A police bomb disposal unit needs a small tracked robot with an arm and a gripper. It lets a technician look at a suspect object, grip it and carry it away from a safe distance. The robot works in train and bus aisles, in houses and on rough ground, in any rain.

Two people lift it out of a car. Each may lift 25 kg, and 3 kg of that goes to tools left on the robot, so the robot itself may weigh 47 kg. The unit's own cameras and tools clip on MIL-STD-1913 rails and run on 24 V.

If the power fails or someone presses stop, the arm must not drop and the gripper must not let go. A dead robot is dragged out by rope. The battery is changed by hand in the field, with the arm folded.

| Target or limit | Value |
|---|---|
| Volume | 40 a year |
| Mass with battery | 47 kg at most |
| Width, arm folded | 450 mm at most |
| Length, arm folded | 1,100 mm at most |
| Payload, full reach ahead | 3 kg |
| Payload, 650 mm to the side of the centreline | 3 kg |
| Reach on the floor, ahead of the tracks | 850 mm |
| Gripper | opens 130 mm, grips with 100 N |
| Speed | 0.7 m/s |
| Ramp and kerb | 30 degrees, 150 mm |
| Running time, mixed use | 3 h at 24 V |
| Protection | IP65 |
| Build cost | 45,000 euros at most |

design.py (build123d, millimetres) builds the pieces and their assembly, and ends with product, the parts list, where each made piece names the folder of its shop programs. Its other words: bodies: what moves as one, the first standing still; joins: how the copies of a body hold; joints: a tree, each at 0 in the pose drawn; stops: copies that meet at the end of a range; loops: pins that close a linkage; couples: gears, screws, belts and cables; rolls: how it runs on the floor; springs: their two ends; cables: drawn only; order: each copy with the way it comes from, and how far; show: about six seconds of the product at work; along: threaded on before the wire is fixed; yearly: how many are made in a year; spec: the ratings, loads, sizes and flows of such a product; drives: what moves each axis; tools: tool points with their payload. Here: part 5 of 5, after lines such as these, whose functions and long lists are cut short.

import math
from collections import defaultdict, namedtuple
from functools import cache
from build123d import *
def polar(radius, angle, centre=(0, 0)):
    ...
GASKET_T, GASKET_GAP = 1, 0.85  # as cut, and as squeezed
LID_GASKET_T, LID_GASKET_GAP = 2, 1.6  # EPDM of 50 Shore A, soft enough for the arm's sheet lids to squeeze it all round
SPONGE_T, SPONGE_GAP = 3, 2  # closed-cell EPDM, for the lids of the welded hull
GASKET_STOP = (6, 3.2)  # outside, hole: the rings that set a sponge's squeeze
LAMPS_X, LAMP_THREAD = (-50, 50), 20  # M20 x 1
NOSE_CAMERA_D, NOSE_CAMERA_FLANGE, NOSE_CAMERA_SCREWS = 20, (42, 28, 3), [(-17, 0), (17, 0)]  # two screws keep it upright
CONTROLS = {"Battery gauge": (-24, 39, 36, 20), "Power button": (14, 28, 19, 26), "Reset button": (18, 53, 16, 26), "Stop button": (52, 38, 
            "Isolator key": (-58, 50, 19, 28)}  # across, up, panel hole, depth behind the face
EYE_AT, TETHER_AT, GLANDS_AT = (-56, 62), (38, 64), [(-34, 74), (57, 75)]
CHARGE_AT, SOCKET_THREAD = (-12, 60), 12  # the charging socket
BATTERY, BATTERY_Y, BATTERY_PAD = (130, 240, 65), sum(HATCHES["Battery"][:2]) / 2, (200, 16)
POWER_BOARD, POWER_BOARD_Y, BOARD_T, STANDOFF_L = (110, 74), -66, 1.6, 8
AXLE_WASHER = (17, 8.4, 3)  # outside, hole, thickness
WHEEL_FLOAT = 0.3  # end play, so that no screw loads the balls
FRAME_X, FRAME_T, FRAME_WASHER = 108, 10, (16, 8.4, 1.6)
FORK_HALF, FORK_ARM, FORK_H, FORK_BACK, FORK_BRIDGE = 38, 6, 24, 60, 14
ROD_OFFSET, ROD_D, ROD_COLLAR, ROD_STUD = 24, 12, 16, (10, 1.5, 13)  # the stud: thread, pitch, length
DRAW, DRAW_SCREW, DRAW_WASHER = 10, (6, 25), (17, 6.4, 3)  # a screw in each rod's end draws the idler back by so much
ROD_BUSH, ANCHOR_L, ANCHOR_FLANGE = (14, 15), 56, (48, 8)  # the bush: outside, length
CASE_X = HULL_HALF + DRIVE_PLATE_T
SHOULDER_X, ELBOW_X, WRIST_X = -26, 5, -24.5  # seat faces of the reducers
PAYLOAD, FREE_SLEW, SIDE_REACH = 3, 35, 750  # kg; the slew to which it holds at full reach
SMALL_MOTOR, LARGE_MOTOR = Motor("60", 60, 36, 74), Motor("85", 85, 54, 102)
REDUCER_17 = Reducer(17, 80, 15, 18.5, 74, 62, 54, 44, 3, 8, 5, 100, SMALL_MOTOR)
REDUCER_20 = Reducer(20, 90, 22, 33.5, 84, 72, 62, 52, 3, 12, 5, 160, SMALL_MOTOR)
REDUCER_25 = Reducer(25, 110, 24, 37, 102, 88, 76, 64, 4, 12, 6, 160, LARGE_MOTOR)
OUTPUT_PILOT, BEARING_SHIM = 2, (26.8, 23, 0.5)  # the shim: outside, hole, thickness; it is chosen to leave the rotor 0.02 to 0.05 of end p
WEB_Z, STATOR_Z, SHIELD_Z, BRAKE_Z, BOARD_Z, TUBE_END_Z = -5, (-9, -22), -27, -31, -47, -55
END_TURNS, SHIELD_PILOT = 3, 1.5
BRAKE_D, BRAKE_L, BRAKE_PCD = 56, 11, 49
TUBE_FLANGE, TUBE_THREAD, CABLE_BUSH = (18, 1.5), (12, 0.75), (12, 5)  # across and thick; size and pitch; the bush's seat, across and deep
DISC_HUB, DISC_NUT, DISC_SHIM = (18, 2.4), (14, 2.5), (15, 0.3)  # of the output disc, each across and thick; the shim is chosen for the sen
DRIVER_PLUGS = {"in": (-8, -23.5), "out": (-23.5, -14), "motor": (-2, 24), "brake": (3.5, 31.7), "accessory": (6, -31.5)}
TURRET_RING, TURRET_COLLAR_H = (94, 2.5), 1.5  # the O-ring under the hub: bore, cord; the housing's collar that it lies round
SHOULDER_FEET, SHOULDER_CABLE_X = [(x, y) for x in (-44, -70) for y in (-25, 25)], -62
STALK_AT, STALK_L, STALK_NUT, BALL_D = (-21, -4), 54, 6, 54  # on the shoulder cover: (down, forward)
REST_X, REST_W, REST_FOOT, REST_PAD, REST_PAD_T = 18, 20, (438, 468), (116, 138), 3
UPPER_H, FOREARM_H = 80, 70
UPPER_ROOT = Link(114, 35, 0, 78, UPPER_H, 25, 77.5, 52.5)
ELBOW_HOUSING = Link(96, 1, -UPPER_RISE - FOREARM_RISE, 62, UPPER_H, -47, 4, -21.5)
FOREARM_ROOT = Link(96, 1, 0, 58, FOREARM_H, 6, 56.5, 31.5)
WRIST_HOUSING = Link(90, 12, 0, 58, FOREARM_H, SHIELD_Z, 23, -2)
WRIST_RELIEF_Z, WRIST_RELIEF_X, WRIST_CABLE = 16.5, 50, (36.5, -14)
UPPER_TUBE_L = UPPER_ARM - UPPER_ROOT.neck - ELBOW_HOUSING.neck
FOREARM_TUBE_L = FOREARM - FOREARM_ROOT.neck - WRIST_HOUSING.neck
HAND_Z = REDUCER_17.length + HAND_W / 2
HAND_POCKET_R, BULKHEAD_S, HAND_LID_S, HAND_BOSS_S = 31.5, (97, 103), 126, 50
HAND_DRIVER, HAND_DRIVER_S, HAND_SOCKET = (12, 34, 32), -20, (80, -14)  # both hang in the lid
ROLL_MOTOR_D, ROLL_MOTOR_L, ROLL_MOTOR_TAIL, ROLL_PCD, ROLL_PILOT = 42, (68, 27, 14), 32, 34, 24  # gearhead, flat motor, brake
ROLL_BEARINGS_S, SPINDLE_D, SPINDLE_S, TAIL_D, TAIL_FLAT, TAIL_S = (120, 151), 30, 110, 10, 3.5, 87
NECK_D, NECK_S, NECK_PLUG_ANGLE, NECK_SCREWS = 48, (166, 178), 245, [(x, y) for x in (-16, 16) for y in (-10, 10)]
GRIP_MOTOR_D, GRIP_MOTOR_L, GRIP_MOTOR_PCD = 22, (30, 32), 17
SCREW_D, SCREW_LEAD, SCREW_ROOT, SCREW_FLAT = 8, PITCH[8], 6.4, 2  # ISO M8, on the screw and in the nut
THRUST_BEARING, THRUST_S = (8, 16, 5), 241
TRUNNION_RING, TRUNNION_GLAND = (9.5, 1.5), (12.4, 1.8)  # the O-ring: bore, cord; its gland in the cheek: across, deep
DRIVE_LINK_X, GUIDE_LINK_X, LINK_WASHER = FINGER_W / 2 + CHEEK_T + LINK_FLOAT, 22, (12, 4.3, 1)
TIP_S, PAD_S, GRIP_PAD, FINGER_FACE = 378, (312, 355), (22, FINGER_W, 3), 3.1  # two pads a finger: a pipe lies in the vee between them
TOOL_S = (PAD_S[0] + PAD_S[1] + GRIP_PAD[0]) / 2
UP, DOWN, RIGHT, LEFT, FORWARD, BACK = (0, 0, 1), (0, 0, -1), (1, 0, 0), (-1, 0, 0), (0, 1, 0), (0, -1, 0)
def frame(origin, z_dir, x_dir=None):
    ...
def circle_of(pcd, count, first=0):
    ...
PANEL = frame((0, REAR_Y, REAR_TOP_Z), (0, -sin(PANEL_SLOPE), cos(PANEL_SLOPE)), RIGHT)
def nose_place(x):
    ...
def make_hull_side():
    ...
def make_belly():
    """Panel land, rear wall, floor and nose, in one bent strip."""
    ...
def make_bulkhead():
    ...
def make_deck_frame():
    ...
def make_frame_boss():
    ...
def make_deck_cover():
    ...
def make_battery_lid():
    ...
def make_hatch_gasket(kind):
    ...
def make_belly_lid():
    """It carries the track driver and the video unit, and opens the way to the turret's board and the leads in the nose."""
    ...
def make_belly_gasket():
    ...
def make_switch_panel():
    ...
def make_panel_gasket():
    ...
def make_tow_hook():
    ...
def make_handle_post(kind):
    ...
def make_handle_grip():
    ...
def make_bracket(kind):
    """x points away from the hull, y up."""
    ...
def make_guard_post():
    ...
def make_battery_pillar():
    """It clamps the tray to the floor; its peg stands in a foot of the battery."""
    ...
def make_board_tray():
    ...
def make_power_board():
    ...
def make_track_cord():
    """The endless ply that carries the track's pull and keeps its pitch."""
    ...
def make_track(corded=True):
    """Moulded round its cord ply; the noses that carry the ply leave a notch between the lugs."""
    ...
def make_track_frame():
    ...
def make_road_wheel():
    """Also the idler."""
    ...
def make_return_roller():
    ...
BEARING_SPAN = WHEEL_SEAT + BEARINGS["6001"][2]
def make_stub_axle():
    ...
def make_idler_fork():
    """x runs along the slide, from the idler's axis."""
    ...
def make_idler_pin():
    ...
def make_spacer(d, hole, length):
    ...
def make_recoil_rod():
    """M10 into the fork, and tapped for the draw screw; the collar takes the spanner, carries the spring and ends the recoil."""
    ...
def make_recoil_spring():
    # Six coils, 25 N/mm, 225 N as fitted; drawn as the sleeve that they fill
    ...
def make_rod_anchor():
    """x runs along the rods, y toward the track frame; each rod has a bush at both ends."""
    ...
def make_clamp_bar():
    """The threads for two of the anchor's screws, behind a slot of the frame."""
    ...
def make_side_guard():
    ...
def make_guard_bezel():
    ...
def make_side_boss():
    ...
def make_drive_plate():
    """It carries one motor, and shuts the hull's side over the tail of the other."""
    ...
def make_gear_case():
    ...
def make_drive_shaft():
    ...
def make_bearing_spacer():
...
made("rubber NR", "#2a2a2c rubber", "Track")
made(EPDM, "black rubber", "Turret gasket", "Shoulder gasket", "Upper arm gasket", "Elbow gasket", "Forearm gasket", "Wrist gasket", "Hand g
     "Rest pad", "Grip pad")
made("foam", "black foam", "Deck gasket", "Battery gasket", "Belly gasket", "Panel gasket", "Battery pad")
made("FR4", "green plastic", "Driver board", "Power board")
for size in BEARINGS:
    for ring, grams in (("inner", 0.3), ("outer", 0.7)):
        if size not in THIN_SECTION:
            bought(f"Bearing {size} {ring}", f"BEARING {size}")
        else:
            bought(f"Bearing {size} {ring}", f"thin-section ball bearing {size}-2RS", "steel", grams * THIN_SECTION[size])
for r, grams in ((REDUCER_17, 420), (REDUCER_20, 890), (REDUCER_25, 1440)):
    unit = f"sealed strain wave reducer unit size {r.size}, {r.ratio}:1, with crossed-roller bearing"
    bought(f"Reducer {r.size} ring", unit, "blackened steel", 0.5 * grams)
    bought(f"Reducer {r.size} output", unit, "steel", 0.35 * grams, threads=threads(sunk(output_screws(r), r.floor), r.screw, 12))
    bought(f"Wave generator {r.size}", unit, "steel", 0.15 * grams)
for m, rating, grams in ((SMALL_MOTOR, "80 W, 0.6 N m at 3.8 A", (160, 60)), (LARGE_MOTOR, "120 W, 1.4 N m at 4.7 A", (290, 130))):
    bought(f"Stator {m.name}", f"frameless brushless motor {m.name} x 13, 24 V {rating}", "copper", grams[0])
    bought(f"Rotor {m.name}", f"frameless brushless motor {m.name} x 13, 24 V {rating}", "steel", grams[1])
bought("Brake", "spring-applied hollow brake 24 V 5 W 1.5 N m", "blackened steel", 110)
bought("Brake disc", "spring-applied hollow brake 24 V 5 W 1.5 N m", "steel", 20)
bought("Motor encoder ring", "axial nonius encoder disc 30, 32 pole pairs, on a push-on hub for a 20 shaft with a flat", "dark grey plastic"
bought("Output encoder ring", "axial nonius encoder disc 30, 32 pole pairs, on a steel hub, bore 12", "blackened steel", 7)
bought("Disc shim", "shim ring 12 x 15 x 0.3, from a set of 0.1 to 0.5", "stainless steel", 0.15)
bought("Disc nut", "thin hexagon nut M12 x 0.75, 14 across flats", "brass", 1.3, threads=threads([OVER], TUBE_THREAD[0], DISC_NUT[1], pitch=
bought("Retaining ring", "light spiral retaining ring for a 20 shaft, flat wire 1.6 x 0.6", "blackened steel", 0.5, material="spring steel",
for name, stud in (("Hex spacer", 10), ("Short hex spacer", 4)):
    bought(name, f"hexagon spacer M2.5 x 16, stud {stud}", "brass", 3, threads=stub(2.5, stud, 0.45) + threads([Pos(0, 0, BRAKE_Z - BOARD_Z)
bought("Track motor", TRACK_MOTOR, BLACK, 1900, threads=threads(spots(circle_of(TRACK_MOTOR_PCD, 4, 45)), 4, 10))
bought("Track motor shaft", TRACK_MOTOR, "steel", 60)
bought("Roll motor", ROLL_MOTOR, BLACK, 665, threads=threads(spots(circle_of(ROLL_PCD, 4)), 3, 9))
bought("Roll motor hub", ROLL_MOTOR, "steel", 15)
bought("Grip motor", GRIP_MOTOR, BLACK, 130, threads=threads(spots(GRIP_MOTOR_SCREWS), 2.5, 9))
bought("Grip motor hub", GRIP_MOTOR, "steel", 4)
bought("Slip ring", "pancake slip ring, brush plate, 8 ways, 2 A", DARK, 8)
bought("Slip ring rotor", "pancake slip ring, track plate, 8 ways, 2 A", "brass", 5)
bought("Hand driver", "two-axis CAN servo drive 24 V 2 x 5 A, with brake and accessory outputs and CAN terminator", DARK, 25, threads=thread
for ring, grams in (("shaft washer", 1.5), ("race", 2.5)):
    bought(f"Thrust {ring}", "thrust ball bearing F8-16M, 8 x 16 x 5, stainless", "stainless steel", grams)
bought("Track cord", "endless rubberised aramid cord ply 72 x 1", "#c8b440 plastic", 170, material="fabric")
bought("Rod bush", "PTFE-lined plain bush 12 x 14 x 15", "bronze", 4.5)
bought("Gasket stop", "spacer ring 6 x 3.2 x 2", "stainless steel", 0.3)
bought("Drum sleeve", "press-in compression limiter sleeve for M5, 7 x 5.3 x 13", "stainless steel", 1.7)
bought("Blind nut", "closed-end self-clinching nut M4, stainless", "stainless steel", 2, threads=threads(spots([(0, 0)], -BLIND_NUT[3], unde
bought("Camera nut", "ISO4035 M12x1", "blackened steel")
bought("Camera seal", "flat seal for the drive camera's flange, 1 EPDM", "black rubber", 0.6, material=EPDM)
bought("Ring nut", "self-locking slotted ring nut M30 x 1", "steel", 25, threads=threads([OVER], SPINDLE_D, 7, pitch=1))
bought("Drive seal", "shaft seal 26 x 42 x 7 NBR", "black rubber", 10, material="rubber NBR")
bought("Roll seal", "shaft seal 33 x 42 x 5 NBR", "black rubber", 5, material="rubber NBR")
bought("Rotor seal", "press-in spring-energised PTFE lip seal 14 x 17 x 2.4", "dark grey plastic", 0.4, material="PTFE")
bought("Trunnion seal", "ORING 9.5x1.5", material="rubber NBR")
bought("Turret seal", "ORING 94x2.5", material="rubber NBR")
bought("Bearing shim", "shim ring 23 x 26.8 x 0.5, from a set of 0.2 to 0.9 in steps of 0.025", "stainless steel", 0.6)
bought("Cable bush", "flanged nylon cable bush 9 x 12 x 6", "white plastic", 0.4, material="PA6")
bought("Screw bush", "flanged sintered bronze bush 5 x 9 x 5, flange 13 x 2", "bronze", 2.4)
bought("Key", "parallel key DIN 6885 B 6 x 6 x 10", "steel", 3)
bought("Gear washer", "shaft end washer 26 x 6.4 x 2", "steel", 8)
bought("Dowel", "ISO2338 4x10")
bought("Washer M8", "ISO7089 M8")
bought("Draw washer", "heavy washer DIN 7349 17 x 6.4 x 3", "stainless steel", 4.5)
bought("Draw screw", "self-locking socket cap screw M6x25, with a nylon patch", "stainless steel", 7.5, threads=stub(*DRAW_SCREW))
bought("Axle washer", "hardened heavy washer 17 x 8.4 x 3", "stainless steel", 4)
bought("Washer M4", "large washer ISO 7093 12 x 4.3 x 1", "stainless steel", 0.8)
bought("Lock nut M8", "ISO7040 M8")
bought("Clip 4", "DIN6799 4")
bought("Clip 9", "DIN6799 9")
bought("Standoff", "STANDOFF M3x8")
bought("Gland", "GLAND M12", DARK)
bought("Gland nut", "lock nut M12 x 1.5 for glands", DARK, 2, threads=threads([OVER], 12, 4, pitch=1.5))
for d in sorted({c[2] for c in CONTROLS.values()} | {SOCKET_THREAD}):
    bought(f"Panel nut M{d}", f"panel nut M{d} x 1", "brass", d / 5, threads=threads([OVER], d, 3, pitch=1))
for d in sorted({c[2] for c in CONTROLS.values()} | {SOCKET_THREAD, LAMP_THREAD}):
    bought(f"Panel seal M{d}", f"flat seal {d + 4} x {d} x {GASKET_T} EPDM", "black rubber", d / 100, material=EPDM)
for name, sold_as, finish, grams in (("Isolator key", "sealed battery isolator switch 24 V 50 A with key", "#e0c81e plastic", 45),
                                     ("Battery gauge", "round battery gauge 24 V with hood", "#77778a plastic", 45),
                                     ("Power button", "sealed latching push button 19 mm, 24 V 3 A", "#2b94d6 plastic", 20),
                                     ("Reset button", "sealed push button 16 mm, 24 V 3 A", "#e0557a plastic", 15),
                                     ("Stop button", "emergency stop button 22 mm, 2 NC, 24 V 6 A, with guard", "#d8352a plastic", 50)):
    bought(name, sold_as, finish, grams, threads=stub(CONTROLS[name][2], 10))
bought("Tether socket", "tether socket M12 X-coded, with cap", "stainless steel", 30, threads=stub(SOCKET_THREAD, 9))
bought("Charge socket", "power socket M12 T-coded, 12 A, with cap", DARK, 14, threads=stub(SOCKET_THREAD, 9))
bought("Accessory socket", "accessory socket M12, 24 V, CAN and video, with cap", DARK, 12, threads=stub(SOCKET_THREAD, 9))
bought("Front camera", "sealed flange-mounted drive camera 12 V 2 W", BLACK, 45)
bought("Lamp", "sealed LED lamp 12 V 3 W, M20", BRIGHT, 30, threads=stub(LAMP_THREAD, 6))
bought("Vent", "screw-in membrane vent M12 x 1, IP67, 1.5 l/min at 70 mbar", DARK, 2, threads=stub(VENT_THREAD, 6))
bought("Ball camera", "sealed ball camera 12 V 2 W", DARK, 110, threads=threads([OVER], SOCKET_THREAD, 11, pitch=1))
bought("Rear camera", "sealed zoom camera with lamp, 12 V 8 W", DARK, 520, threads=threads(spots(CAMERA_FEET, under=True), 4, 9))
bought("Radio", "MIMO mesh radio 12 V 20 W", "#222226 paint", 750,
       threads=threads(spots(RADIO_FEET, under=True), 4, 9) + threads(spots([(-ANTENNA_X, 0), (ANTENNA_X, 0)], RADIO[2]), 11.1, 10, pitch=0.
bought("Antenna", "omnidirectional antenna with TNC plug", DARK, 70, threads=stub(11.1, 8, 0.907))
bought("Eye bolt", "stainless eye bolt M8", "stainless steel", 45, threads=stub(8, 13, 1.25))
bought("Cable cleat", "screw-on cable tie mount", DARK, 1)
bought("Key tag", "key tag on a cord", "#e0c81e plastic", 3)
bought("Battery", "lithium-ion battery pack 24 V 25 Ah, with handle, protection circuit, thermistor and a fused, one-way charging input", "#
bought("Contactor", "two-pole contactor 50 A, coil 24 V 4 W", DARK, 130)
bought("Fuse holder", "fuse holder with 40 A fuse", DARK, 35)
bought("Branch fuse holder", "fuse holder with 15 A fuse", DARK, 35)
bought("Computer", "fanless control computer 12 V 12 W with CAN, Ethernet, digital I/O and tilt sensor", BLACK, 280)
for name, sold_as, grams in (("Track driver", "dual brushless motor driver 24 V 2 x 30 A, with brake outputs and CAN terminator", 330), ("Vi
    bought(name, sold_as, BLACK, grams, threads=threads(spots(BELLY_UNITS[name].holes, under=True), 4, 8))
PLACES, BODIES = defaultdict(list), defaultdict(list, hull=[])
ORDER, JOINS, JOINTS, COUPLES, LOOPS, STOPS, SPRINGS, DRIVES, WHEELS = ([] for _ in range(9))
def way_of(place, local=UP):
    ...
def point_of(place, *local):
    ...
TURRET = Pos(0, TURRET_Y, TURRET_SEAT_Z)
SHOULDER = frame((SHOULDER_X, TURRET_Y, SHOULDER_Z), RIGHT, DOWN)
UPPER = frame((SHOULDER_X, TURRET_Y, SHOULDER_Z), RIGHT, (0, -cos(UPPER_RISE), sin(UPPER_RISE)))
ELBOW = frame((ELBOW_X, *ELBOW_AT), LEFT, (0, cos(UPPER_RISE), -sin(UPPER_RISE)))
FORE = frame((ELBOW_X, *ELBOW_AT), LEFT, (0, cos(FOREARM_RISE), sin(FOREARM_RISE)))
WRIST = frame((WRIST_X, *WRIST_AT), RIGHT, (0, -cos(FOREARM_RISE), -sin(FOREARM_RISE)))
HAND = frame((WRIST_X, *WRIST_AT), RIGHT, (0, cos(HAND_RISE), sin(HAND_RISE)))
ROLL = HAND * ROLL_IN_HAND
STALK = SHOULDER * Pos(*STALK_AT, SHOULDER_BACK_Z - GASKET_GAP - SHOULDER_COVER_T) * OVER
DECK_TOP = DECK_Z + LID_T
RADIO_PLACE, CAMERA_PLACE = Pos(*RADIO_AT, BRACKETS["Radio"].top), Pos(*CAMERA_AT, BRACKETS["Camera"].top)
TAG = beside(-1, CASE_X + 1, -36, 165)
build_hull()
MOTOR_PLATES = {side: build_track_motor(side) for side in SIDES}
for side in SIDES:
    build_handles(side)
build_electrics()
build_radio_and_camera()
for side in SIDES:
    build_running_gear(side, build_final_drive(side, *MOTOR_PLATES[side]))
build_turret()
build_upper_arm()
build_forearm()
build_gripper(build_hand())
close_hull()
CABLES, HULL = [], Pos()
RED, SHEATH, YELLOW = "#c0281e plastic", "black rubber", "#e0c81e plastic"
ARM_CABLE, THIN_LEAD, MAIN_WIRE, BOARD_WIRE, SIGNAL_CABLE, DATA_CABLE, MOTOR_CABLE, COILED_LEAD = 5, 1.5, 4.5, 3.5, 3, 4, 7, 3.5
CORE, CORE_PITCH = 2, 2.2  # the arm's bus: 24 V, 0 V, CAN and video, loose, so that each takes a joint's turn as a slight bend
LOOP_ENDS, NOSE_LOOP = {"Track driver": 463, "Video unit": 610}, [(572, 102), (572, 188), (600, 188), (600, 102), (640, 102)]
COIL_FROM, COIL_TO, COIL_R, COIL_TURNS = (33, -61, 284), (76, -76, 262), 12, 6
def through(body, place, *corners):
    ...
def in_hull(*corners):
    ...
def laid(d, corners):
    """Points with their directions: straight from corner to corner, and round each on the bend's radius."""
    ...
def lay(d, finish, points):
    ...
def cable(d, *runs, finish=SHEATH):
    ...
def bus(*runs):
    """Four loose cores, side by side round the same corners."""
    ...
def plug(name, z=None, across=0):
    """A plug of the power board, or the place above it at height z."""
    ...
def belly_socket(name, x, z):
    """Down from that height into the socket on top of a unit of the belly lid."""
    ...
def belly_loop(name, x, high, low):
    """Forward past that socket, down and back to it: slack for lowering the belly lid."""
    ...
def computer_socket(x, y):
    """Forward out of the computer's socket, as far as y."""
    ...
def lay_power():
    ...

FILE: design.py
def lay_data():
    cable(DATA_CABLE, in_hull(plug("computer"), plug("computer", 106), (-42, 366, 106), *computer_socket(-24, 366)[::-1]))
    cable(SIGNAL_CABLE, in_hull(plug("watch"), plug("watch", 101), (-36, 264, 101), (-18, 300, 101), (-18, 363, 101), *computer_socket(-18, 363)[::-1]))
    cable(DATA_CABLE, in_hull(*computer_socket(-2, 372), (-2, 380, 160), *belly_loop("Track driver", -2, 160, 120)))
    cable(DATA_CABLE, in_hull(*computer_socket(-10, 372), (-10, 385, 103), (-20, 440, 103), (-43, 490, 103), (-43, 520, 150), *belly_loop("Video unit", -43, 150, 108)))
    cable(DATA_CABLE, in_hull(*computer_socket(32, 374), (71, 374, 76), (71, 118, 76), (48, 104, 110), (48, 96, 184), (*TETHER_AT, 184), (*TETHER_AT, DECK_TOP + GASKET_GAP - 9)))
    for x in (*LAMPS_X, 0):
        cable(SIGNAL_CABLE, in_hull(*belly_socket("Video unit", x / 2, 102)[::-1], *[(x / 2, *p) for p in NOSE_LOOP], (x, 690, 147), point_of(nose_place(x), 0, 0, GASKET_GAP - 26)))
    cable(6, in_hull(*computer_socket(-32, 378), (-79, 378, 81), (-79, 122, 76), (-48, 96, 100), (-48, 90, 150), (*GLANDS_AT[0], 180), (*GLANDS_AT[0], 246), (-66, 104, 268), (-75, 96, 304),
                     (-75, RADIO_AT[1] + RADIO[1] / 2, 304)))

    along = Vector(COIL_TO) - Vector(COIL_FROM)
    coil, pitch = frame(COIL_FROM, along, along.cross(Vector(UP))), along.length / COIL_TURNS
    turns = [("hull", (coil * Pos(*polar(COIL_R, a), pitch * a / 360)).position, Vector(way_of(coil, (*polar(COIL_R, a + 90), pitch / math.tau))))
             for a in range(-135, 360 * COIL_TURNS + 91, 45)]
    tangent = lambda end, distance: [("hull", end[1] + end[2].normalized() * distance)]
    lay(COILED_LEAD, SHEATH, laid(COILED_LEAD, through("hull", CAMERA_PLACE, (-72, 10, 40), (-92, 10, 44)) + tangent(turns[0], -14) + tangent(turns[0], 0))[:-1] + turns[:-1]
        + laid(COILED_LEAD, tangent(turns[-1], 0) + tangent(turns[-1], 16)
               + in_hull((80, -20, 236), (78, 40, 250), (*GLANDS_AT[1], 252), (*GLANDS_AT[1], 170), (57, 92, 104), (79, 104, 76), (79, 382, 76), *computer_socket(22, 382)[::-1])))
    x, v = CONTROLS["Isolator key"][:2]
    cable(2, in_hull(point_of(PANEL, x - 11, v - 3.5, 24), point_of(PANEL, x - 16, v - 16, 22), (-CASE_X - 4, -36, 196), point_of(TAG, 0, -11, 3)), finish=YELLOW)


PLUG_Z, TUBE_BEND_Z, NOTCH_X = BOARD_Z - BOARD_T - 4, -58.7, 34


def into_board(body, place, y, z):
    """From the cable way in the housing's wall, through the driver board's notch, to its first plug."""
    x, across = DRIVER_PLUGS["in"]
    return through(body, place, (NOTCH_X, y, z), (NOTCH_X, y, -55), (20, across, -55), (x, across, PLUG_Z))


def out_of_board(body, place):
    """From the driver board's second plug up the cable tube."""
    x, y = DRIVER_PLUGS["out"]
    return through(body, place, (x, y, PLUG_Z), (x, 11, -54), (-10, 11, TUBE_BEND_Z), (1, -1, TUBE_BEND_Z), (1, -1, -30))


def service_loop(body, place, radius, top, way):
    """Most of a turn round the pocket of a link's root: slack, which takes up the joint's turn."""
    angles = range(60, 300, 45)
    return through(body, place, (0, 0, top), *[(*polar(radius, a), top + (way - top) * i / len(angles)) for i, a in enumerate(angles)], (0.6 * radius, 0, way))

def lay_arm():
    x, y = DRIVER_PLUGS["in"]
    cable(ARM_CABLE, in_hull(plug("arm"), plug("arm", 109), (45, 376, 109), (45, 386, 109), (54, 420, 109)), through("hull", TURRET, (50, y, -58), (x, y, PLUG_Z)))
    cable(CORE, in_hull(*belly_loop("Video unit", 42, 135, 102)[::-1], (42, 505, 135)), through("hull", TURRET, (30, y + 4, -55), (x, y + 4, PLUG_Z)))
    x, y = DRIVER_PLUGS["out"]
    bus(through("hull", TURRET, (x, y, PLUG_Z), (x, 16, -54), (x, 24, -72), (-12, 14, -86), (1, -1, -86), (1, -1, -30)),
        through("turret", TURRET, (1, -1.5, 46), (SHOULDER_CABLE_X, -1.5, 46)), into_board("turret", SHOULDER, -1.5, SHOULDER_CABLE_X - SHOULDER_X))
    cable(THIN_LEAD, in_hull(*belly_loop("Video unit", 12, 150, 100)[::-1], (12, 556, 114)), through("hull", TURRET, (-1, 3, -76), (-1, 3, -30)),
          through("turret", TURRET, (-1, 3, 46), (SHOULDER_CABLE_X, 3.6, 46)), through("turret", SHOULDER, (44, 3.6, -36), (44, 3.6, -61), (10, -14, -61), (*STALK_AT, -61)),
          through("turret", STALK, (0, 0, STALK_L + 11)))
    x, y = DRIVER_PLUGS["accessory"]
    cable(SIGNAL_CABLE, through("turret", SHOULDER, (x, -52 - GASKET_GAP, -34), (x, -41.5, -34), (x, -41.5, -58), (-16, -40, -58), (-16, -36, -35), (x, y, -35), (x, y, BOARD_Z)))
    way = lambda reducer: reducer.length + reducer.floor + 8
    bus(out_of_board("turret", SHOULDER), service_loop("upper arm", UPPER, 36, 68, way(REDUCER_25)), through("upper arm", UPPER, (UPPER_ROOT.neck + 60, 0, way(REDUCER_25))),
        through("upper arm", ELBOW, (ELBOW_HOUSING.neck + 60, -1.5, ELBOW_CABLE_Z)), into_board("upper arm", ELBOW, -1.5, ELBOW_CABLE_Z))
    bus(out_of_board("upper arm", ELBOW), service_loop("forearm", FORE, 29, 52, way(REDUCER_20)),
        through("forearm", FORE, (FOREARM_ROOT.neck + 60, 0, way(REDUCER_20)), (FOREARM_ROOT.neck + 100, 0, FOREARM_ROOT.tube_z + 9.5)),
        through("forearm", WRIST, (WRIST_HOUSING.neck + 90, 0, -11.5), (WRIST_HOUSING.neck + 50, 0, WRIST_CABLE[1])), into_board("forearm", WRIST, 0, WRIST_CABLE[1]))
    face, under = HAND_DRIVER_S + HAND_DRIVER[0] / 2, HAND_LID_Z + LID_GASKET_GAP
    bus(out_of_board("forearm", WRIST), through("hand", HAND, (-0.5, 0, 27.9), (HAND_DRIVER_S, 0, 27.9), (HAND_DRIVER_S, 0, under - HAND_DRIVER[2])))
    cable(SIGNAL_CABLE, through("hand", HAND, (face, 12, HAND_Z + 14), (BULKHEAD_S[0] - sum(ROLL_MOTOR_L[:2]), 12, HAND_Z + 14)))
    cable(2.5, through("hand", HAND, (face, 14, under - 3.5), (94, 12, under - 3.5), (BULKHEAD_S[1] + 1, 8.5, HAND_Z + 18.7)))
    cable(CORE, through("hand", HAND, (face, -13, 63), (0, -19, 63), (HAND_SOCKET[0], -18, 62), (*HAND_SOCKET, under + HAND_SOCKET_Z + GASKET_GAP - 9)))
    cable(2.5, through("palm", ROLL, (0, -8.5, SPINDLE_S), (0, -8.5, NECK_S[1] - sum(GRIP_MOTOR_L))))
    for body, place, motor in (("hull", TURRET, SMALL_MOTOR), ("turret", SHOULDER, LARGE_MOTOR), ("upper arm", ELBOW, SMALL_MOTOR), ("forearm", WRIST, SMALL_MOTOR)):
        winding = STATOR_Z[1] - END_TURNS
        phases = [(-33, 0, -40), (-29.5, 0, -31), (-26, 0, winding)] if motor is SMALL_MOTOR else [(-33, 0, -43), (-38.2, 0, -34), (-38.2, 0, winding)]
        cable(2.5, through(body, place, (*DRIVER_PLUGS["motor"], PLUG_Z), (-22, 25, -54), (-33, 12, -54), (-33, 0, -54), *phases))
        cable(THIN_LEAD, through(body, place, (*DRIVER_PLUGS["brake"], PLUG_Z - 2), (-16, 30, -57.5), (-30, 18, -57.5), (-35, 2.5, -57.5), (-35, 2.5, -40), (*polar(BRAKE_D / 2, 170), -39)))


lay_power()
lay_data()
lay_arm()

if __name__ == "__main__":
    assembly = Compound(children=[
        *[at * make_hull_side() for at in PLACES["Hull side"]],  # Hull side
        *[at * make_belly() for at in PLACES["Belly"]],  # Belly
        *[at * make_blind_nut() for at in PLACES["Blind nut"]],  # Blind nut
        *[at * make_bulkhead() for at in PLACES["Bulkhead"]],  # Bulkhead
        *[at * make_deck_frame() for at in PLACES["Deck frame"]],  # Deck frame
        *[at * make_frame_boss() for at in PLACES["Frame boss"]],  # Frame boss
        *[at * make_tow_hook() for at in PLACES["Tow hook"]],  # Tow hook
        *[at * make_ring(24, 20, 0, GASKET_T) for at in PLACES["Panel seal M20"]],  # Panel seal M20
        *[at * make_camera_flange(GASKET_T, NOSE_CAMERA_D + 0.5) for at in PLACES["Camera seal"]],  # Camera seal
        *[at * make_front_camera() for at in PLACES["Front camera"]],  # Front camera
        *[at * make_lamp() for at in PLACES["Lamp"]],  # Lamp
        *[at * make_vent() for at in PLACES["Vent"]],  # Vent
        *[at * make_belly_lid() for at in PLACES["Belly lid"]],  # Belly lid
        *[at * make_belly_gasket() for at in PLACES["Belly gasket"]],  # Belly gasket
        *[at * make_ring(*GASKET_STOP, 0, SPONGE_GAP) for at in PLACES["Gasket stop"]],  # Gasket stop
        *[at * make_box_unit("Video unit") for at in PLACES["Video unit"]],  # Video unit
        *[at * make_box_unit("Track driver") for at in PLACES["Track driver"]],  # Track driver
        *[at * make_handle_post("Rear") for at in PLACES["Rear handle post"]],  # Rear handle post
        *[at * make_handle_grip() for at in PLACES["Handle grip"]],  # Handle grip
        *[at * make_handle_post("Front") for at in PLACES["Front handle post"]],  # Front handle post
        *[at * make_turret_gasket() for at in PLACES["Turret gasket"]],  # Turret gasket
        *[at * make_turret_base() for at in PLACES["Turret base"]],  # Turret base
        *[at * make_turret_housing() for at in PLACES["Turret housing"]],  # Turret housing
        *[at * make_o_ring(*TURRET_RING) for at in PLACES["Turret seal"]],  # Turret seal
        *[at * make_inner_ring("6704") for at in PLACES["Bearing 6704 inner"]],  # Bearing 6704 inner
        *[at * make_outer_ring("6704") for at in PLACES["Bearing 6704 outer"]],  # Bearing 6704 outer
        *[at * make_stator(SMALL_MOTOR) for at in PLACES["Stator 60"]],  # Stator 60
        *[at * make_rotor_shaft() for at in PLACES["Rotor shaft"]],  # Rotor shaft
        *[at * make_rotor(SMALL_MOTOR) for at in PLACES["Rotor 60"]],  # Rotor 60
        *[at * make_end_shield(SMALL_MOTOR) for at in PLACES["Small end shield"]],  # Small end shield
        *[at * make_ring(*BEARING_SHIM[:2], 0, BEARING_SHIM[2]) for at in PLACES["Bearing shim"]],  # Bearing shim
        *[at * make_hex_spacer() for at in PLACES["Hex spacer"]],  # Hex spacer
        *[at * make_brake() for at in PLACES["Brake"]],  # Brake
        *[at * make_brake_disc() for at in PLACES["Brake disc"]],  # Brake disc
        *[at * make_motor_disc() for at in PLACES["Motor encoder ring"]],  # Motor encoder ring
        *[at * make_retaining_ring() for at in PLACES["Retaining ring"]],  # Retaining ring
        *[at * make_driver_board() for at in PLACES["Driver board"]],  # Driver board
        *[at * make_wave_generator(REDUCER_20) for at in PLACES["Wave generator 20"]],  # Wave generator 20
        *[at * make_reducer_output(REDUCER_20) for at in PLACES["Reducer 20 output"]],  # Reducer 20 output
        *[at * make_reducer_ring(REDUCER_20) for at in PLACES["Reducer 20 ring"]],  # Reducer 20 ring
        *[at * make_turret_hub() for at in PLACES["Turret hub"]],  # Turret hub
        *[at * make_cable_tube(REDUCER_20) for at in PLACES["Cable tube 20"]],  # Cable tube 20
        *[at * make_cable_bush() for at in PLACES["Cable bush"]],  # Cable bush
        *[at * make_output_disc() for at in PLACES["Output encoder ring"]],  # Output encoder ring
        *[at * make_ring(DISC_SHIM[0], TUBE_THREAD[0] + 0.1, 0, DISC_SHIM[1]) for at in PLACES["Disc shim"]],  # Disc shim
        *[at * make_nut(TUBE_THREAD[0], *DISC_NUT) for at in PLACES["Disc nut"]],  # Disc nut
        *[at * make_rotor_seal() for at in PLACES["Rotor seal"]],  # Rotor seal
        *[at * make_shoulder_housing() for at in PLACES["Shoulder housing"]],  # Shoulder housing
        *[at * make_stator(LARGE_MOTOR) for at in PLACES["Stator 85"]],  # Stator 85
        *[at * make_rotor(LARGE_MOTOR) for at in PLACES["Rotor 85"]],  # Rotor 85
        *[at * make_end_shield(LARGE_MOTOR) for at in PLACES["Large end shield"]],  # Large end shield
        *[at * make_hex_spacer(stud=4) for at in PLACES["Short hex spacer"]],  # Short hex spacer
        *[at * make_wave_generator(REDUCER_25) for at in PLACES["Wave generator 25"]],  # Wave generator 25
        *[at * make_reducer_output(REDUCER_25) for at in PLACES["Reducer 25 output"]],  # Reducer 25 output
        *[at * make_reducer_ring(REDUCER_25) for at in PLACES["Reducer 25 ring"]],  # Reducer 25 ring
        *[at * make_ring(16, 12, 0, GASKET_T) for at in PLACES["Panel seal M12"]],  # Panel seal M12
        *[at * make_socket(13) for at in PLACES["Accessory socket"]],  # Accessory socket
        *[at * make_turret_plate() for at in PLACES["Turret plate"]],  # Turret plate
        *[at * make_arm_rest() for at in PLACES["Arm rest"]],  # Arm rest
        *[at * make_pad(REST_PAD[1] - REST_PAD[0], REST_W, REST_PAD_T) for at in PLACES["Rest pad"]],  # Rest pad
        *[at * make_battery_pillar() for at in PLACES["Battery pillar"]],  # Battery pillar
        *[at * make_pad(*BATTERY_PAD, SPONGE_T) for at in PLACES["Battery pad"]],  # Battery pad
        *[at * make_battery() for at in PLACES["Battery"]],  # Battery
        *[at * make_hatch_gasket("Battery") for at in PLACES["Battery gasket"]],  # Battery gasket
        *[at * make_battery_lid() for at in PLACES["Battery lid"]],  # Battery lid
        *[at * make_board_tray() for at in PLACES["Board tray"]],  # Board tray
        *[at * make_ring(4.2, 3, 0, STANDOFF_L) for at in PLACES["Standoff"]],  # Standoff
        *[at * make_power_board() for at in PLACES["Power board"]],  # Power board
        *[at * make_box_unit("Contactor") for at in PLACES["Contactor"]],  # Contactor
        *[at * make_box_unit("Fuse holder") for at in PLACES["Fuse holder"]],  # Fuse holder
        *[at * make_box_unit("Branch fuse holder") for at in PLACES["Branch fuse holder"]],  # Branch fuse holder
        *[at * make_box_unit("Computer") for at in PLACES["Computer"]],  # Computer
        *[at * make_panel_gasket() for at in PLACES["Panel gasket"]],  # Panel gasket
        *[at * make_switch_panel() for at in PLACES["Switch panel"]],  # Switch panel
        *[at * make_ring(40, 36, 0, GASKET_T) for at in PLACES["Panel seal M36"]],  # Panel seal M36
        *[at * make_battery_gauge() for at in PLACES["Battery gauge"]],  # Battery gauge
        *[at * make_ring(41, 36, 0, 3) for at in PLACES["Panel nut M36"]],  # Panel nut M36
        *[at * make_ring(23, 19, 0, GASKET_T) for at in PLACES["Panel seal M19"]],  # Panel seal M19
        *[at * make_push_button("Power button", 14) for at in PLACES["Power button"]],  # Power button
        *[at * make_ring(24, 19, 0, 3) for at in PLACES["Panel nut M19"]],  # Panel nut M19
        *[at * make_ring(20, 16, 0, GASKET_T) for at in PLACES["Panel seal M16"]],  # Panel seal M16
        *[at * make_push_button("Reset button", 16) for at in PLACES["Reset button"]],  # Reset button
        *[at * make_ring(21, 16, 0, 3) for at in PLACES["Panel nut M16"]],  # Panel nut M16
        *[at * make_ring(26, 22, 0, GASKET_T) for at in PLACES["Panel seal M22"]],  # Panel seal M22
        *[at * make_stop_button() for at in PLACES["Stop button"]],  # Stop button
        *[at * make_ring(27, 22, 0, 3) for at in PLACES["Panel nut M22"]],  # Panel nut M22
        *[at * make_isolator_key() for at in PLACES["Isolator key"]],  # Isolator key
        *[at * make_round((0, 0), (24, 0), (24, 6, 2), (0, 6)) for at in PLACES["Key tag"]],  # Key tag
        *[at * make_hatch_gasket("Deck") for at in PLACES["Deck gasket"]],  # Deck gasket
        *[at * make_deck_cover() for at in PLACES["Deck cover"]],  # Deck cover
        *[at * make_eye_bolt() for at in PLACES["Eye bolt"]],  # Eye bolt
        *[at * make_nut(8, 13, 6.8, 2.4) for at in PLACES["Lock nut M8"]],  # Lock nut M8
        *[at * make_gland() for at in PLACES["Gland"]],  # Gland
        *[at * make_nut(12, 17, 4) for at in PLACES["Gland nut"]],  # Gland nut
        *[at * make_socket(38, 15) for at in PLACES["Tether socket"]],  # Tether socket
        *[at * make_ring(17, 12, 0, 3) for at in PLACES["Panel nut M12"]],  # Panel nut M12
        *[at * make_socket(13) for at in PLACES["Charge socket"]],  # Charge socket
        *[at * make_bracket("Radio") for at in PLACES["Radio bracket"]],  # Radio bracket
        *[at * make_radio() for at in PLACES["Radio"]],  # Radio
        *[at * make_bracket("Camera") for at in PLACES["Camera bracket"]],  # Camera bracket
        *[at * make_rear_camera() for at in PLACES["Rear camera"]],  # Rear camera
        *[at * make_antenna() for at in PLACES["Antenna"]],  # Antenna
        *[at * make_drive_plate() for at in PLACES["Drive plate"]],  # Drive plate
        *[at * make_track_motor() for at in PLACES["Track motor"]],  # Track motor
        *[at * make_track_motor_shaft() for at in PLACES["Track motor shaft"]],  # Track motor shaft
        *[at * make_drive_pinion() for at in PLACES["Drive pinion"]],  # Drive pinion
        *[at * make_round((0, 0), (4, 0, 0.4), (4, 10, 0.4), (0, 10)) for at in PLACES["Dowel"]],  # Dowel
        *[at * make_gear_case() for at in PLACES["Gear case"]],  # Gear case
        *[at * make_inner_ring("6004") for at in PLACES["Bearing 6004 inner"]],  # Bearing 6004 inner
        *[at * make_outer_ring("6004") for at in PLACES["Bearing 6004 outer"]],  # Bearing 6004 outer
        *[at * make_bearing_spacer() for at in PLACES["Bearing spacer"]],  # Bearing spacer
        *[at * make_lip_seal(26, 42, 7) for at in PLACES["Drive seal"]],  # Drive seal
        *[at * make_drive_shaft() for at in PLACES["Drive shaft"]],  # Drive shaft
        *[at * make_key() for at in PLACES["Key"]],  # Key
        *[at * make_drive_gear() for at in PLACES["Drive gear"]],  # Drive gear
        *[at * make_ring(26, 6.4, 0, 2) for at in PLACES["Gear washer"]],  # Gear washer
        *[at * make_sprocket_core() for at in PLACES["Sprocket core"]],  # Sprocket core
        *[at * make_sprocket_drum() for at in PLACES["Sprocket drum"]],  # Sprocket drum
        *[at * make_drum_sleeve() for at in PLACES["Drum sleeve"]],  # Drum sleeve
        *[at * make_track_frame() for at in PLACES["Track frame"]],  # Track frame
        *[at * make_stub_axle() for at in PLACES["Stub axle"]],  # Stub axle
        *[at * make_road_wheel() for at in PLACES["Road wheel"]],  # Road wheel
        *[at * make_inner_ring("6001") for at in PLACES["Bearing 6001 inner"]],  # Bearing 6001 inner
        *[at * make_outer_ring("6001") for at in PLACES["Bearing 6001 outer"]],  # Bearing 6001 outer
        *[at * make_ring(*AXLE_WASHER[:2], 0, AXLE_WASHER[2]) for at in PLACES["Axle washer"]],  # Axle washer
        *[at * make_return_roller() for at in PLACES["Return roller"]],  # Return roller
        *[at * make_idler_fork() for at in PLACES["Idler fork"]],  # Idler fork
        *[at * make_spacer(16, 12.1, FORK_HALF - FORK_ARM - BEARING_SPAN - WHEEL_FLOAT / 2) for at in PLACES["Idler spacer"]],  # Idler spacer
        *[at * make_idler_pin() for at in PLACES["Idler pin"]],  # Idler pin
        *[at * make_e_clip(9, 18.5, 1.1) for at in PLACES["Clip 9"]],  # Clip 9
        *[at * make_recoil_rod() for at in PLACES["Recoil rod"]],  # Recoil rod
        *[at * make_recoil_spring() for at in PLACES["Recoil spring"]],  # Recoil spring
        *[at * make_rod_anchor() for at in PLACES["Rod anchor"]],  # Rod anchor
        *[at * make_ring(ROD_BUSH[0] + 0.02, ROD_D, -ROD_BUSH[1], 0) for at in PLACES["Rod bush"]],  # Rod bush
        *[at * make_clamp_bar() for at in PLACES["Clamp bar"]],  # Clamp bar
        *[at * make_ring(*FRAME_WASHER[:2], 0, FRAME_WASHER[2]) for at in PLACES["Washer M8"]],  # Washer M8
        *[at * make_ring(*DRAW_WASHER[:2], 0, DRAW_WASHER[2]) for at in PLACES["Draw washer"]],  # Draw washer
        *[at * make_screw("Cap", *DRAW_SCREW) for at in PLACES["Draw screw"]],  # Draw screw
        *[at * make_guard_post() for at in PLACES["Guard post"]],  # Guard post
        *[at * make_track_cord() for at in PLACES["Track cord"]],  # Track cord
        *[at * make_track() for at in PLACES["Track"]],  # Track
        *[at * make_side_guard() for at in PLACES["Side guard"]],  # Side guard
        *[at * make_side_boss() for at in PLACES["Side boss"]],  # Side boss
        *[at * make_guard_bezel() for at in PLACES["Guard bezel"]],  # Guard bezel
        *[at * make_upper_arm_root() for at in PLACES["Upper arm root"]],  # Upper arm root
        *[at * make_cable_tube(REDUCER_25) for at in PLACES["Cable tube 25"]],  # Cable tube 25
        *[at * make_arm_tube(UPPER_TUBE_L, UPPER_H) for at in PLACES["Upper arm tube"]],  # Upper arm tube
        *[at * make_elbow_housing() for at in PLACES["Elbow housing"]],  # Elbow housing
        *[at * make_cable_cleat() for at in PLACES["Cable cleat"]],  # Cable cleat
        *[at * make_link_gasket("Upper arm") for at in PLACES["Upper arm gasket"]],  # Upper arm gasket
        *[at * make_link_lid("Upper arm") for at in PLACES["Upper arm lid"]],  # Upper arm lid
        *[at * make_shoulder_gasket() for at in PLACES["Shoulder gasket"]],  # Shoulder gasket
        *[at * make_shoulder_cover() for at in PLACES["Shoulder cover"]],  # Shoulder cover
        *[at * make_camera_stalk() for at in PLACES["Camera stalk"]],  # Camera stalk
        *[at * make_nut(SOCKET_THREAD, 18, STALK_NUT) for at in PLACES["Camera nut"]],  # Camera nut
        *[at * make_ball_camera() for at in PLACES["Ball camera"]],  # Ball camera
        *[at * make_forearm_root() for at in PLACES["Forearm root"]],  # Forearm root
        *[at * make_arm_tube(FOREARM_TUBE_L, FOREARM_H, rails=True) for at in PLACES["Forearm tube"]],  # Forearm tube
        *[at * make_rail_nut_bar() for at in PLACES["Rail nut bar"]],  # Rail nut bar
        *[at * make_wrist_housing() for at in PLACES["Wrist housing"]],  # Wrist housing
        *[at * make_wave_generator(REDUCER_17) for at in PLACES["Wave generator 17"]],  # Wave generator 17
        *[at * make_reducer_output(REDUCER_17) for at in PLACES["Reducer 17 output"]],  # Reducer 17 output
        *[at * make_reducer_ring(REDUCER_17) for at in PLACES["Reducer 17 ring"]],  # Reducer 17 ring
        *[at * make_rail_saddle() for at in PLACES["Rail saddle"]],  # Rail saddle
        *[at * make_rail("Long") for at in PLACES["Long rail"]],  # Long rail
        *[at * make_link_gasket("Forearm") for at in PLACES["Forearm gasket"]],  # Forearm gasket
        *[at * make_link_lid("Forearm") for at in PLACES["Forearm lid"]],  # Forearm lid
        *[at * make_elbow_gasket() for at in PLACES["Elbow gasket"]],  # Elbow gasket
        *[at * make_elbow_cover() for at in PLACES["Elbow cover"]],  # Elbow cover
        *[at * make_wrist_link() for at in PLACES["Wrist link"]],  # Wrist link
        *[at * make_cable_tube(REDUCER_17) for at in PLACES["Cable tube 17"]],  # Cable tube 17
        *[at * make_wrist_gasket() for at in PLACES["Wrist gasket"]],  # Wrist gasket
        *[at * make_wrist_drum() for at in PLACES["Wrist drum"]],  # Wrist drum
        *[at * make_hollow_gearmotor(ROLL_MOTOR_D, ROLL_MOTOR_L, ROLL_PILOT, tuple(circle_of(ROLL_PCD, 4)), 3, 16, ROLL_MOTOR_TAIL) for at in PLACES["Roll motor"]],  # Roll motor
        *[at * make_flatted_hub(16, TAIL_D, TAIL_FLAT, -12, 1.8) for at in PLACES["Roll motor hub"]],  # Roll motor hub
        *[at * make_slip_ring() for at in PLACES["Slip ring"]],  # Slip ring
        *[at * make_slip_ring_rotor() for at in PLACES["Slip ring rotor"]],  # Slip ring rotor
        *[at * make_roll_nose() for at in PLACES["Roll nose"]],  # Roll nose
        *[at * make_inner_ring("6806") for at in PLACES["Bearing 6806 inner"]],  # Bearing 6806 inner
        *[at * make_outer_ring("6806") for at in PLACES["Bearing 6806 outer"]],  # Bearing 6806 outer
        *[at * make_lip_seal(33, 42, 5) for at in PLACES["Roll seal"]],  # Roll seal
        *[at * make_roll_spindle() for at in PLACES["Roll spindle"]],  # Roll spindle
        *[at * make_round((SPINDLE_D, 0), (38, 0, 0.5), (38, 5), (34, 7), (SPINDLE_D, 7)) for at in PLACES["Ring nut"]],  # Ring nut
        *[at * make_hand_gasket() for at in PLACES["Hand gasket"]],  # Hand gasket
        *[at * make_hand_lid() for at in PLACES["Hand lid"]],  # Hand lid
        *[at * make_socket_boss() for at in PLACES["Socket boss"]],  # Socket boss
        *[at * make_hand_driver() for at in PLACES["Hand driver"]],  # Hand driver
        *[at * make_rail("Short") for at in PLACES["Short rail"]],  # Short rail
        *[at * make_palm() for at in PLACES["Palm"]],  # Palm
        *[at * make_hollow_gearmotor(GRIP_MOTOR_D, GRIP_MOTOR_L, 12, tuple(GRIP_MOTOR_SCREWS), 2.5, 9) for at in PLACES["Grip motor"]],  # Grip motor
        *[at * make_flatted_hub(9, BUSH[0], SCREW_FLAT, -12, 1.5) for at in PLACES["Grip motor hub"]],  # Grip motor hub
        *[at * make_bush() for at in PLACES["Screw bush"]],  # Screw bush
        *[at * make_lead_screw() for at in PLACES["Lead screw"]],  # Lead screw
        *[at * make_rack_nut() for at in PLACES["Rack nut"]],  # Rack nut
        *[at * make_thrust_collar() for at in PLACES["Thrust collar"]],  # Thrust collar
        *[at * make_ring(THRUST_BEARING[1] - 0.4, THRUST_BEARING[0], 0, 1.5) for at in PLACES["Thrust shaft washer"]],  # Thrust shaft washer
        *[at * make_ring(THRUST_BEARING[1] - 0.02, THRUST_BEARING[0] + 0.2, 1.52, THRUST_BEARING[2]) for at in PLACES["Thrust race"]],  # Thrust race
        *[at * make_gripper_housing() for at in PLACES["Gripper housing"]],  # Gripper housing
        *[at * make_sector_pinion() for at in PLACES["Sector pinion"]],  # Sector pinion
        *[at * make_cheek() for at in PLACES["Cheek"]],  # Cheek
        *[at * make_o_ring(*TRUNNION_RING) for at in PLACES["Trunnion seal"]],  # Trunnion seal
        *[at * make_drive_link() for at in PLACES["Drive link"]],  # Drive link
        *[at * make_ring(*LINK_WASHER[:2], 0, LINK_WASHER[2]) for at in PLACES["Washer M4"]],  # Washer M4
        *[at * make_finger() for at in PLACES["Finger"]],  # Finger
        *[at * make_pad(*GRIP_PAD) for at in PLACES["Grip pad"]],  # Grip pad
        *[at * make_finger_plate() for at in PLACES["Finger plate"]],  # Finger plate
        *[at * make_link_spacer() for at in PLACES["Link spacer"]],  # Link spacer
        *[at * make_rung() for at in PLACES["Rung"]],  # Rung
        *[at * make_guide_link() for at in PLACES["Guide link"]],  # Guide link
        *[at * make_link_pin("Short") for at in PLACES["Short link pin"]],  # Short link pin
        *[at * make_e_clip(4, 9, 0.7) for at in PLACES["Clip 4"]],  # Clip 4
        *[at * make_link_pin("Long") for at in PLACES["Long link pin"]],  # Long link pin
        *[at * make_screw("Alloy", 3, 12) for at in PLACES["Alloy screw M3x12"]],  # Alloy screw M3x12
        *[at * make_screw("Alloy", 3, 22) for at in PLACES["Alloy screw M3x22"]],  # Alloy screw M3x22
        *[at * make_screw("Alloy", 3, 30) for at in PLACES["Alloy screw M3x30"]],  # Alloy screw M3x30
        *[at * make_screw("Alloy", 4, 16) for at in PLACES["Alloy screw M4x16"]],  # Alloy screw M4x16
        *[at * make_screw("Alloy", 4, 32) for at in PLACES["Alloy screw M4x32"]],  # Alloy screw M4x32
        *[at * make_screw("Button", 3, 10) for at in PLACES["Button screw M3x10"]],  # Button screw M3x10
        *[at * make_screw("Button", 3, 12) for at in PLACES["Button screw M3x12"]],  # Button screw M3x12
        *[at * make_screw("Button", 3, 6) for at in PLACES["Button screw M3x6"]],  # Button screw M3x6
        *[at * make_screw("Button", 3, 8) for at in PLACES["Button screw M3x8"]],  # Button screw M3x8
        *[at * make_screw("Button", 4, 10) for at in PLACES["Button screw M4x10"]],  # Button screw M4x10
        *[at * make_screw("Button", 4, 14) for at in PLACES["Button screw M4x14"]],  # Button screw M4x14
        *[at * make_screw("Button", 4, 8) for at in PLACES["Button screw M4x8"]],  # Button screw M4x8
        *[at * make_screw("Button", 5, 12) for at in PLACES["Button screw M5x12"]],  # Button screw M5x12
        *[at * make_screw("Button", 5, 20) for at in PLACES["Button screw M5x20"]],  # Button screw M5x20
        *[at * make_screw("Button", 6, 16) for at in PLACES["Button screw M6x16"]],  # Button screw M6x16
        *[at * make_screw("Button", 8, 16) for at in PLACES["Button screw M8x16"]],  # Button screw M8x16
        *[at * make_screw("Button", 8, 25) for at in PLACES["Button screw M8x25"]],  # Button screw M8x25

        *[at * make_screw("Cap", 2.5, 12) for at in PLACES["Cap screw M2.5x12"]],  # Cap screw M2.5x12
        *[at * make_screw("Cap", 2.5, 6) for at in PLACES["Cap screw M2.5x6"]],  # Cap screw M2.5x6
        *[at * make_screw("Cap", 3, 10) for at in PLACES["Cap screw M3x10"]],  # Cap screw M3x10
        *[at * make_screw("Cap", 3, 12) for at in PLACES["Cap screw M3x12"]],  # Cap screw M3x12
        *[at * make_screw("Cap", 3, 14) for at in PLACES["Cap screw M3x14"]],  # Cap screw M3x14
        *[at * make_screw("Cap", 3, 16) for at in PLACES["Cap screw M3x16"]],  # Cap screw M3x16
        *[at * make_screw("Cap", 3, 20) for at in PLACES["Cap screw M3x20"]],  # Cap screw M3x20
        *[at * make_screw("Cap", 3, 6) for at in PLACES["Cap screw M3x6"]],  # Cap screw M3x6
        *[at * make_screw("Cap", 4, 12) for at in PLACES["Cap screw M4x12"]],  # Cap screw M4x12
        *[at * make_screw("Cap", 4, 25) for at in PLACES["Cap screw M4x25"]],  # Cap screw M4x25
        *[at * make_screw("Cap", 5, 14) for at in PLACES["Cap screw M5x14"]],  # Cap screw M5x14
        *[at * make_screw("Cap", 5, 20) for at in PLACES["Cap screw M5x20"]],  # Cap screw M5x20
        *[at * make_screw("Cap", 6, 16) for at in PLACES["Cap screw M6x16"]],  # Cap screw M6x16
        *[at * make_screw("Cap", 6, 25) for at in PLACES["Cap screw M6x25"]],  # Cap screw M6x25
        *[at * make_screw("Captive", 4, 14) for at in PLACES["Captive screw M4x14"]],  # Captive screw M4x14
        *[at * make_screw("Sealing", 3, 8) for at in PLACES["Sealing screw M3x8"]],  # Sealing screw M3x8
        *[at * make_screw("Sealing", 4, 10) for at in PLACES["Sealing screw M4x10"]],  # Sealing screw M4x10
        *[at * make_screw("Sealing", 5, 16) for at in PLACES["Sealing screw M5x16"]],  # Sealing screw M5x16
        *[at * make_screw("Sealing", 6, 12) for at in PLACES["Sealing screw M6x12"]],  # Sealing screw M6x12
        *[at * make_screw("Set", 4, 6) for at in PLACES["Set screw M4x6"]],  # Set screw M4x6
        *[at * make_screw("Sunk", 3, 8) for at in PLACES["Sunk screw M3x8"]],  # Sunk screw M3x8
        *[at * make_screw("Sunk", 4, 12) for at in PLACES["Sunk screw M4x12"]],  # Sunk screw M4x12
        *[at * make_screw("Sunk", 5, 12) for at in PLACES["Sunk screw M5x12"]],  # Sunk screw M5x12
        *[at * make_screw("Sunk", 5, 14) for at in PLACES["Sunk screw M5x14"]],  # Sunk screw M5x14
        *[at * make_screw("Sunk", 6, 16) for at in PLACES["Sunk screw M6x16"]],  # Sunk screw M6x16
    ])

product = {
    "name": "Tracked bomb disposal robot",
    "yearly": 40,
    "pieces": PIECES,
    "bodies": BODIES,
    "joins": JOINS,
    "joints": JOINTS,
    "stops": STOPS,
    "loops": LOOPS,
    "couples": COUPLES,
    "springs": SPRINGS,
    "drives": DRIVES,
    "rolls": {"along": FORWARD, "wheels": WHEELS},
    # Load chart, for soil, on which it tips about a track's centre line: 3 kg at the full 1315 mm up to 35 degrees of slew (it tips at 7.8 kg there, at 8.3 ahead).
    # Beyond, the controller keeps the tool within 750 mm (it tips at 4.3 kg in the worst pose). The limit is set by the output encoders alone, loaded or not;
    # the tilt sensor shortens it on a slope, and stops the arm when the hull begins to heel.
    "tools": [{"on": "Finger-1", "at": point_of(ROLL, 0, 0, TOOL_S), "payload_kg": PAYLOAD, "reach_limit": {"beyond_turret_degrees": FREE_SLEW, "mm": SIDE_REACH}}],
    # Rails:
    #   battery 24 V, 40 A: pack, 40 A fuse, isolator key, then the contactor and the branch fuse (6 mm2)
    #   power board 24 V, 15 A: from the 15 A branch fuse, by two 0.75 mm2 wires and two contacts a pole
    #   charging 29.4 V, 8 A: from the socket on the deck straight to the pack's own charging input
    #   tracks 24 V, 40 A: behind the contactor's first pole
    #   logic 12 V, 5 A: the power board's converter, started by the power button; feeds computer, video unit, radio, cameras and lamps
    # Stop circuit: latch relay and contactor coil are fed through the power button and the stop button's first contact, and return through its second and the
    #   watchdog, which the computer's heartbeat keeps shut. Any of them drops both drive rails, and all brakes close. The reset button or the operator re-arms it;
    #   heartbeat, re-arm and the sensing of the drive rail share one 3 mm cable to the computer.
    # CAN: one line from the track driver past computer, power board and the four joints to the hand driver; 120 ohm at those two ends only; a crystal on each joint's board
    # Drivers and inputs:
    #   track motors with brakes and encoders: track driver (2 x 30 A peak, 40 A in all), one 7 mm cable each; CAN from the computer
    #   turret, shoulder, elbow and wrist: the joint's driver board (8 A peak; the motors take 7.3 A), with a phase lead and a brake lead; a sensor on each of its faces reads one encoder disc
    #   wrist roll motor, brake and encoder: hand driver (5 A), by a 3 mm cable
    #   grip motor and encoder: hand driver (5 A), through the slip ring
    #   stop, power and reset buttons and the gauge: power board, one 3 mm cable each
    #   front camera, lamps, ball camera and the arm's video pair: video unit; rear camera, radio and tether: computer
    #   accessory sockets (24 V, CAN, video): one on the shoulder's board, behind its 2 A fuse (that plug is spare on the other three), and one on the hand driver, for a camera or tool on the rails
    #   rear accessory socket (24 V only): the power board's drive rail for the arm, behind a 2 A fuse, by one 3 mm cable
    "cables": CABLES,
    "order": ORDER,
    "show": [{"move": {"roll": 400}, "seconds": 1},
             {"move": {"shoulder": 105, "elbow": 85, "wrist": -115, "turret": -15}, "seconds": 1.5},
             {"move": {"shoulder": 115, "elbow": 90, "wrist": -124, "wrist roll": 90, "grip": 60}, "seconds": 0.8},
             {"move": {"grip": 15}, "seconds": 0.6},
             {"move": {"shoulder": 75, "elbow": 85, "wrist": -100, "turret": FREE_SLEW, "wrist roll": 0}, "seconds": 1.3},
             {"move": {"roll": 100}, "seconds": 0.8}],
    "spec": {"grams": 47000, "size": [400, None, None], "volts": 24, "ip": 65, "run_hours": 3},
}
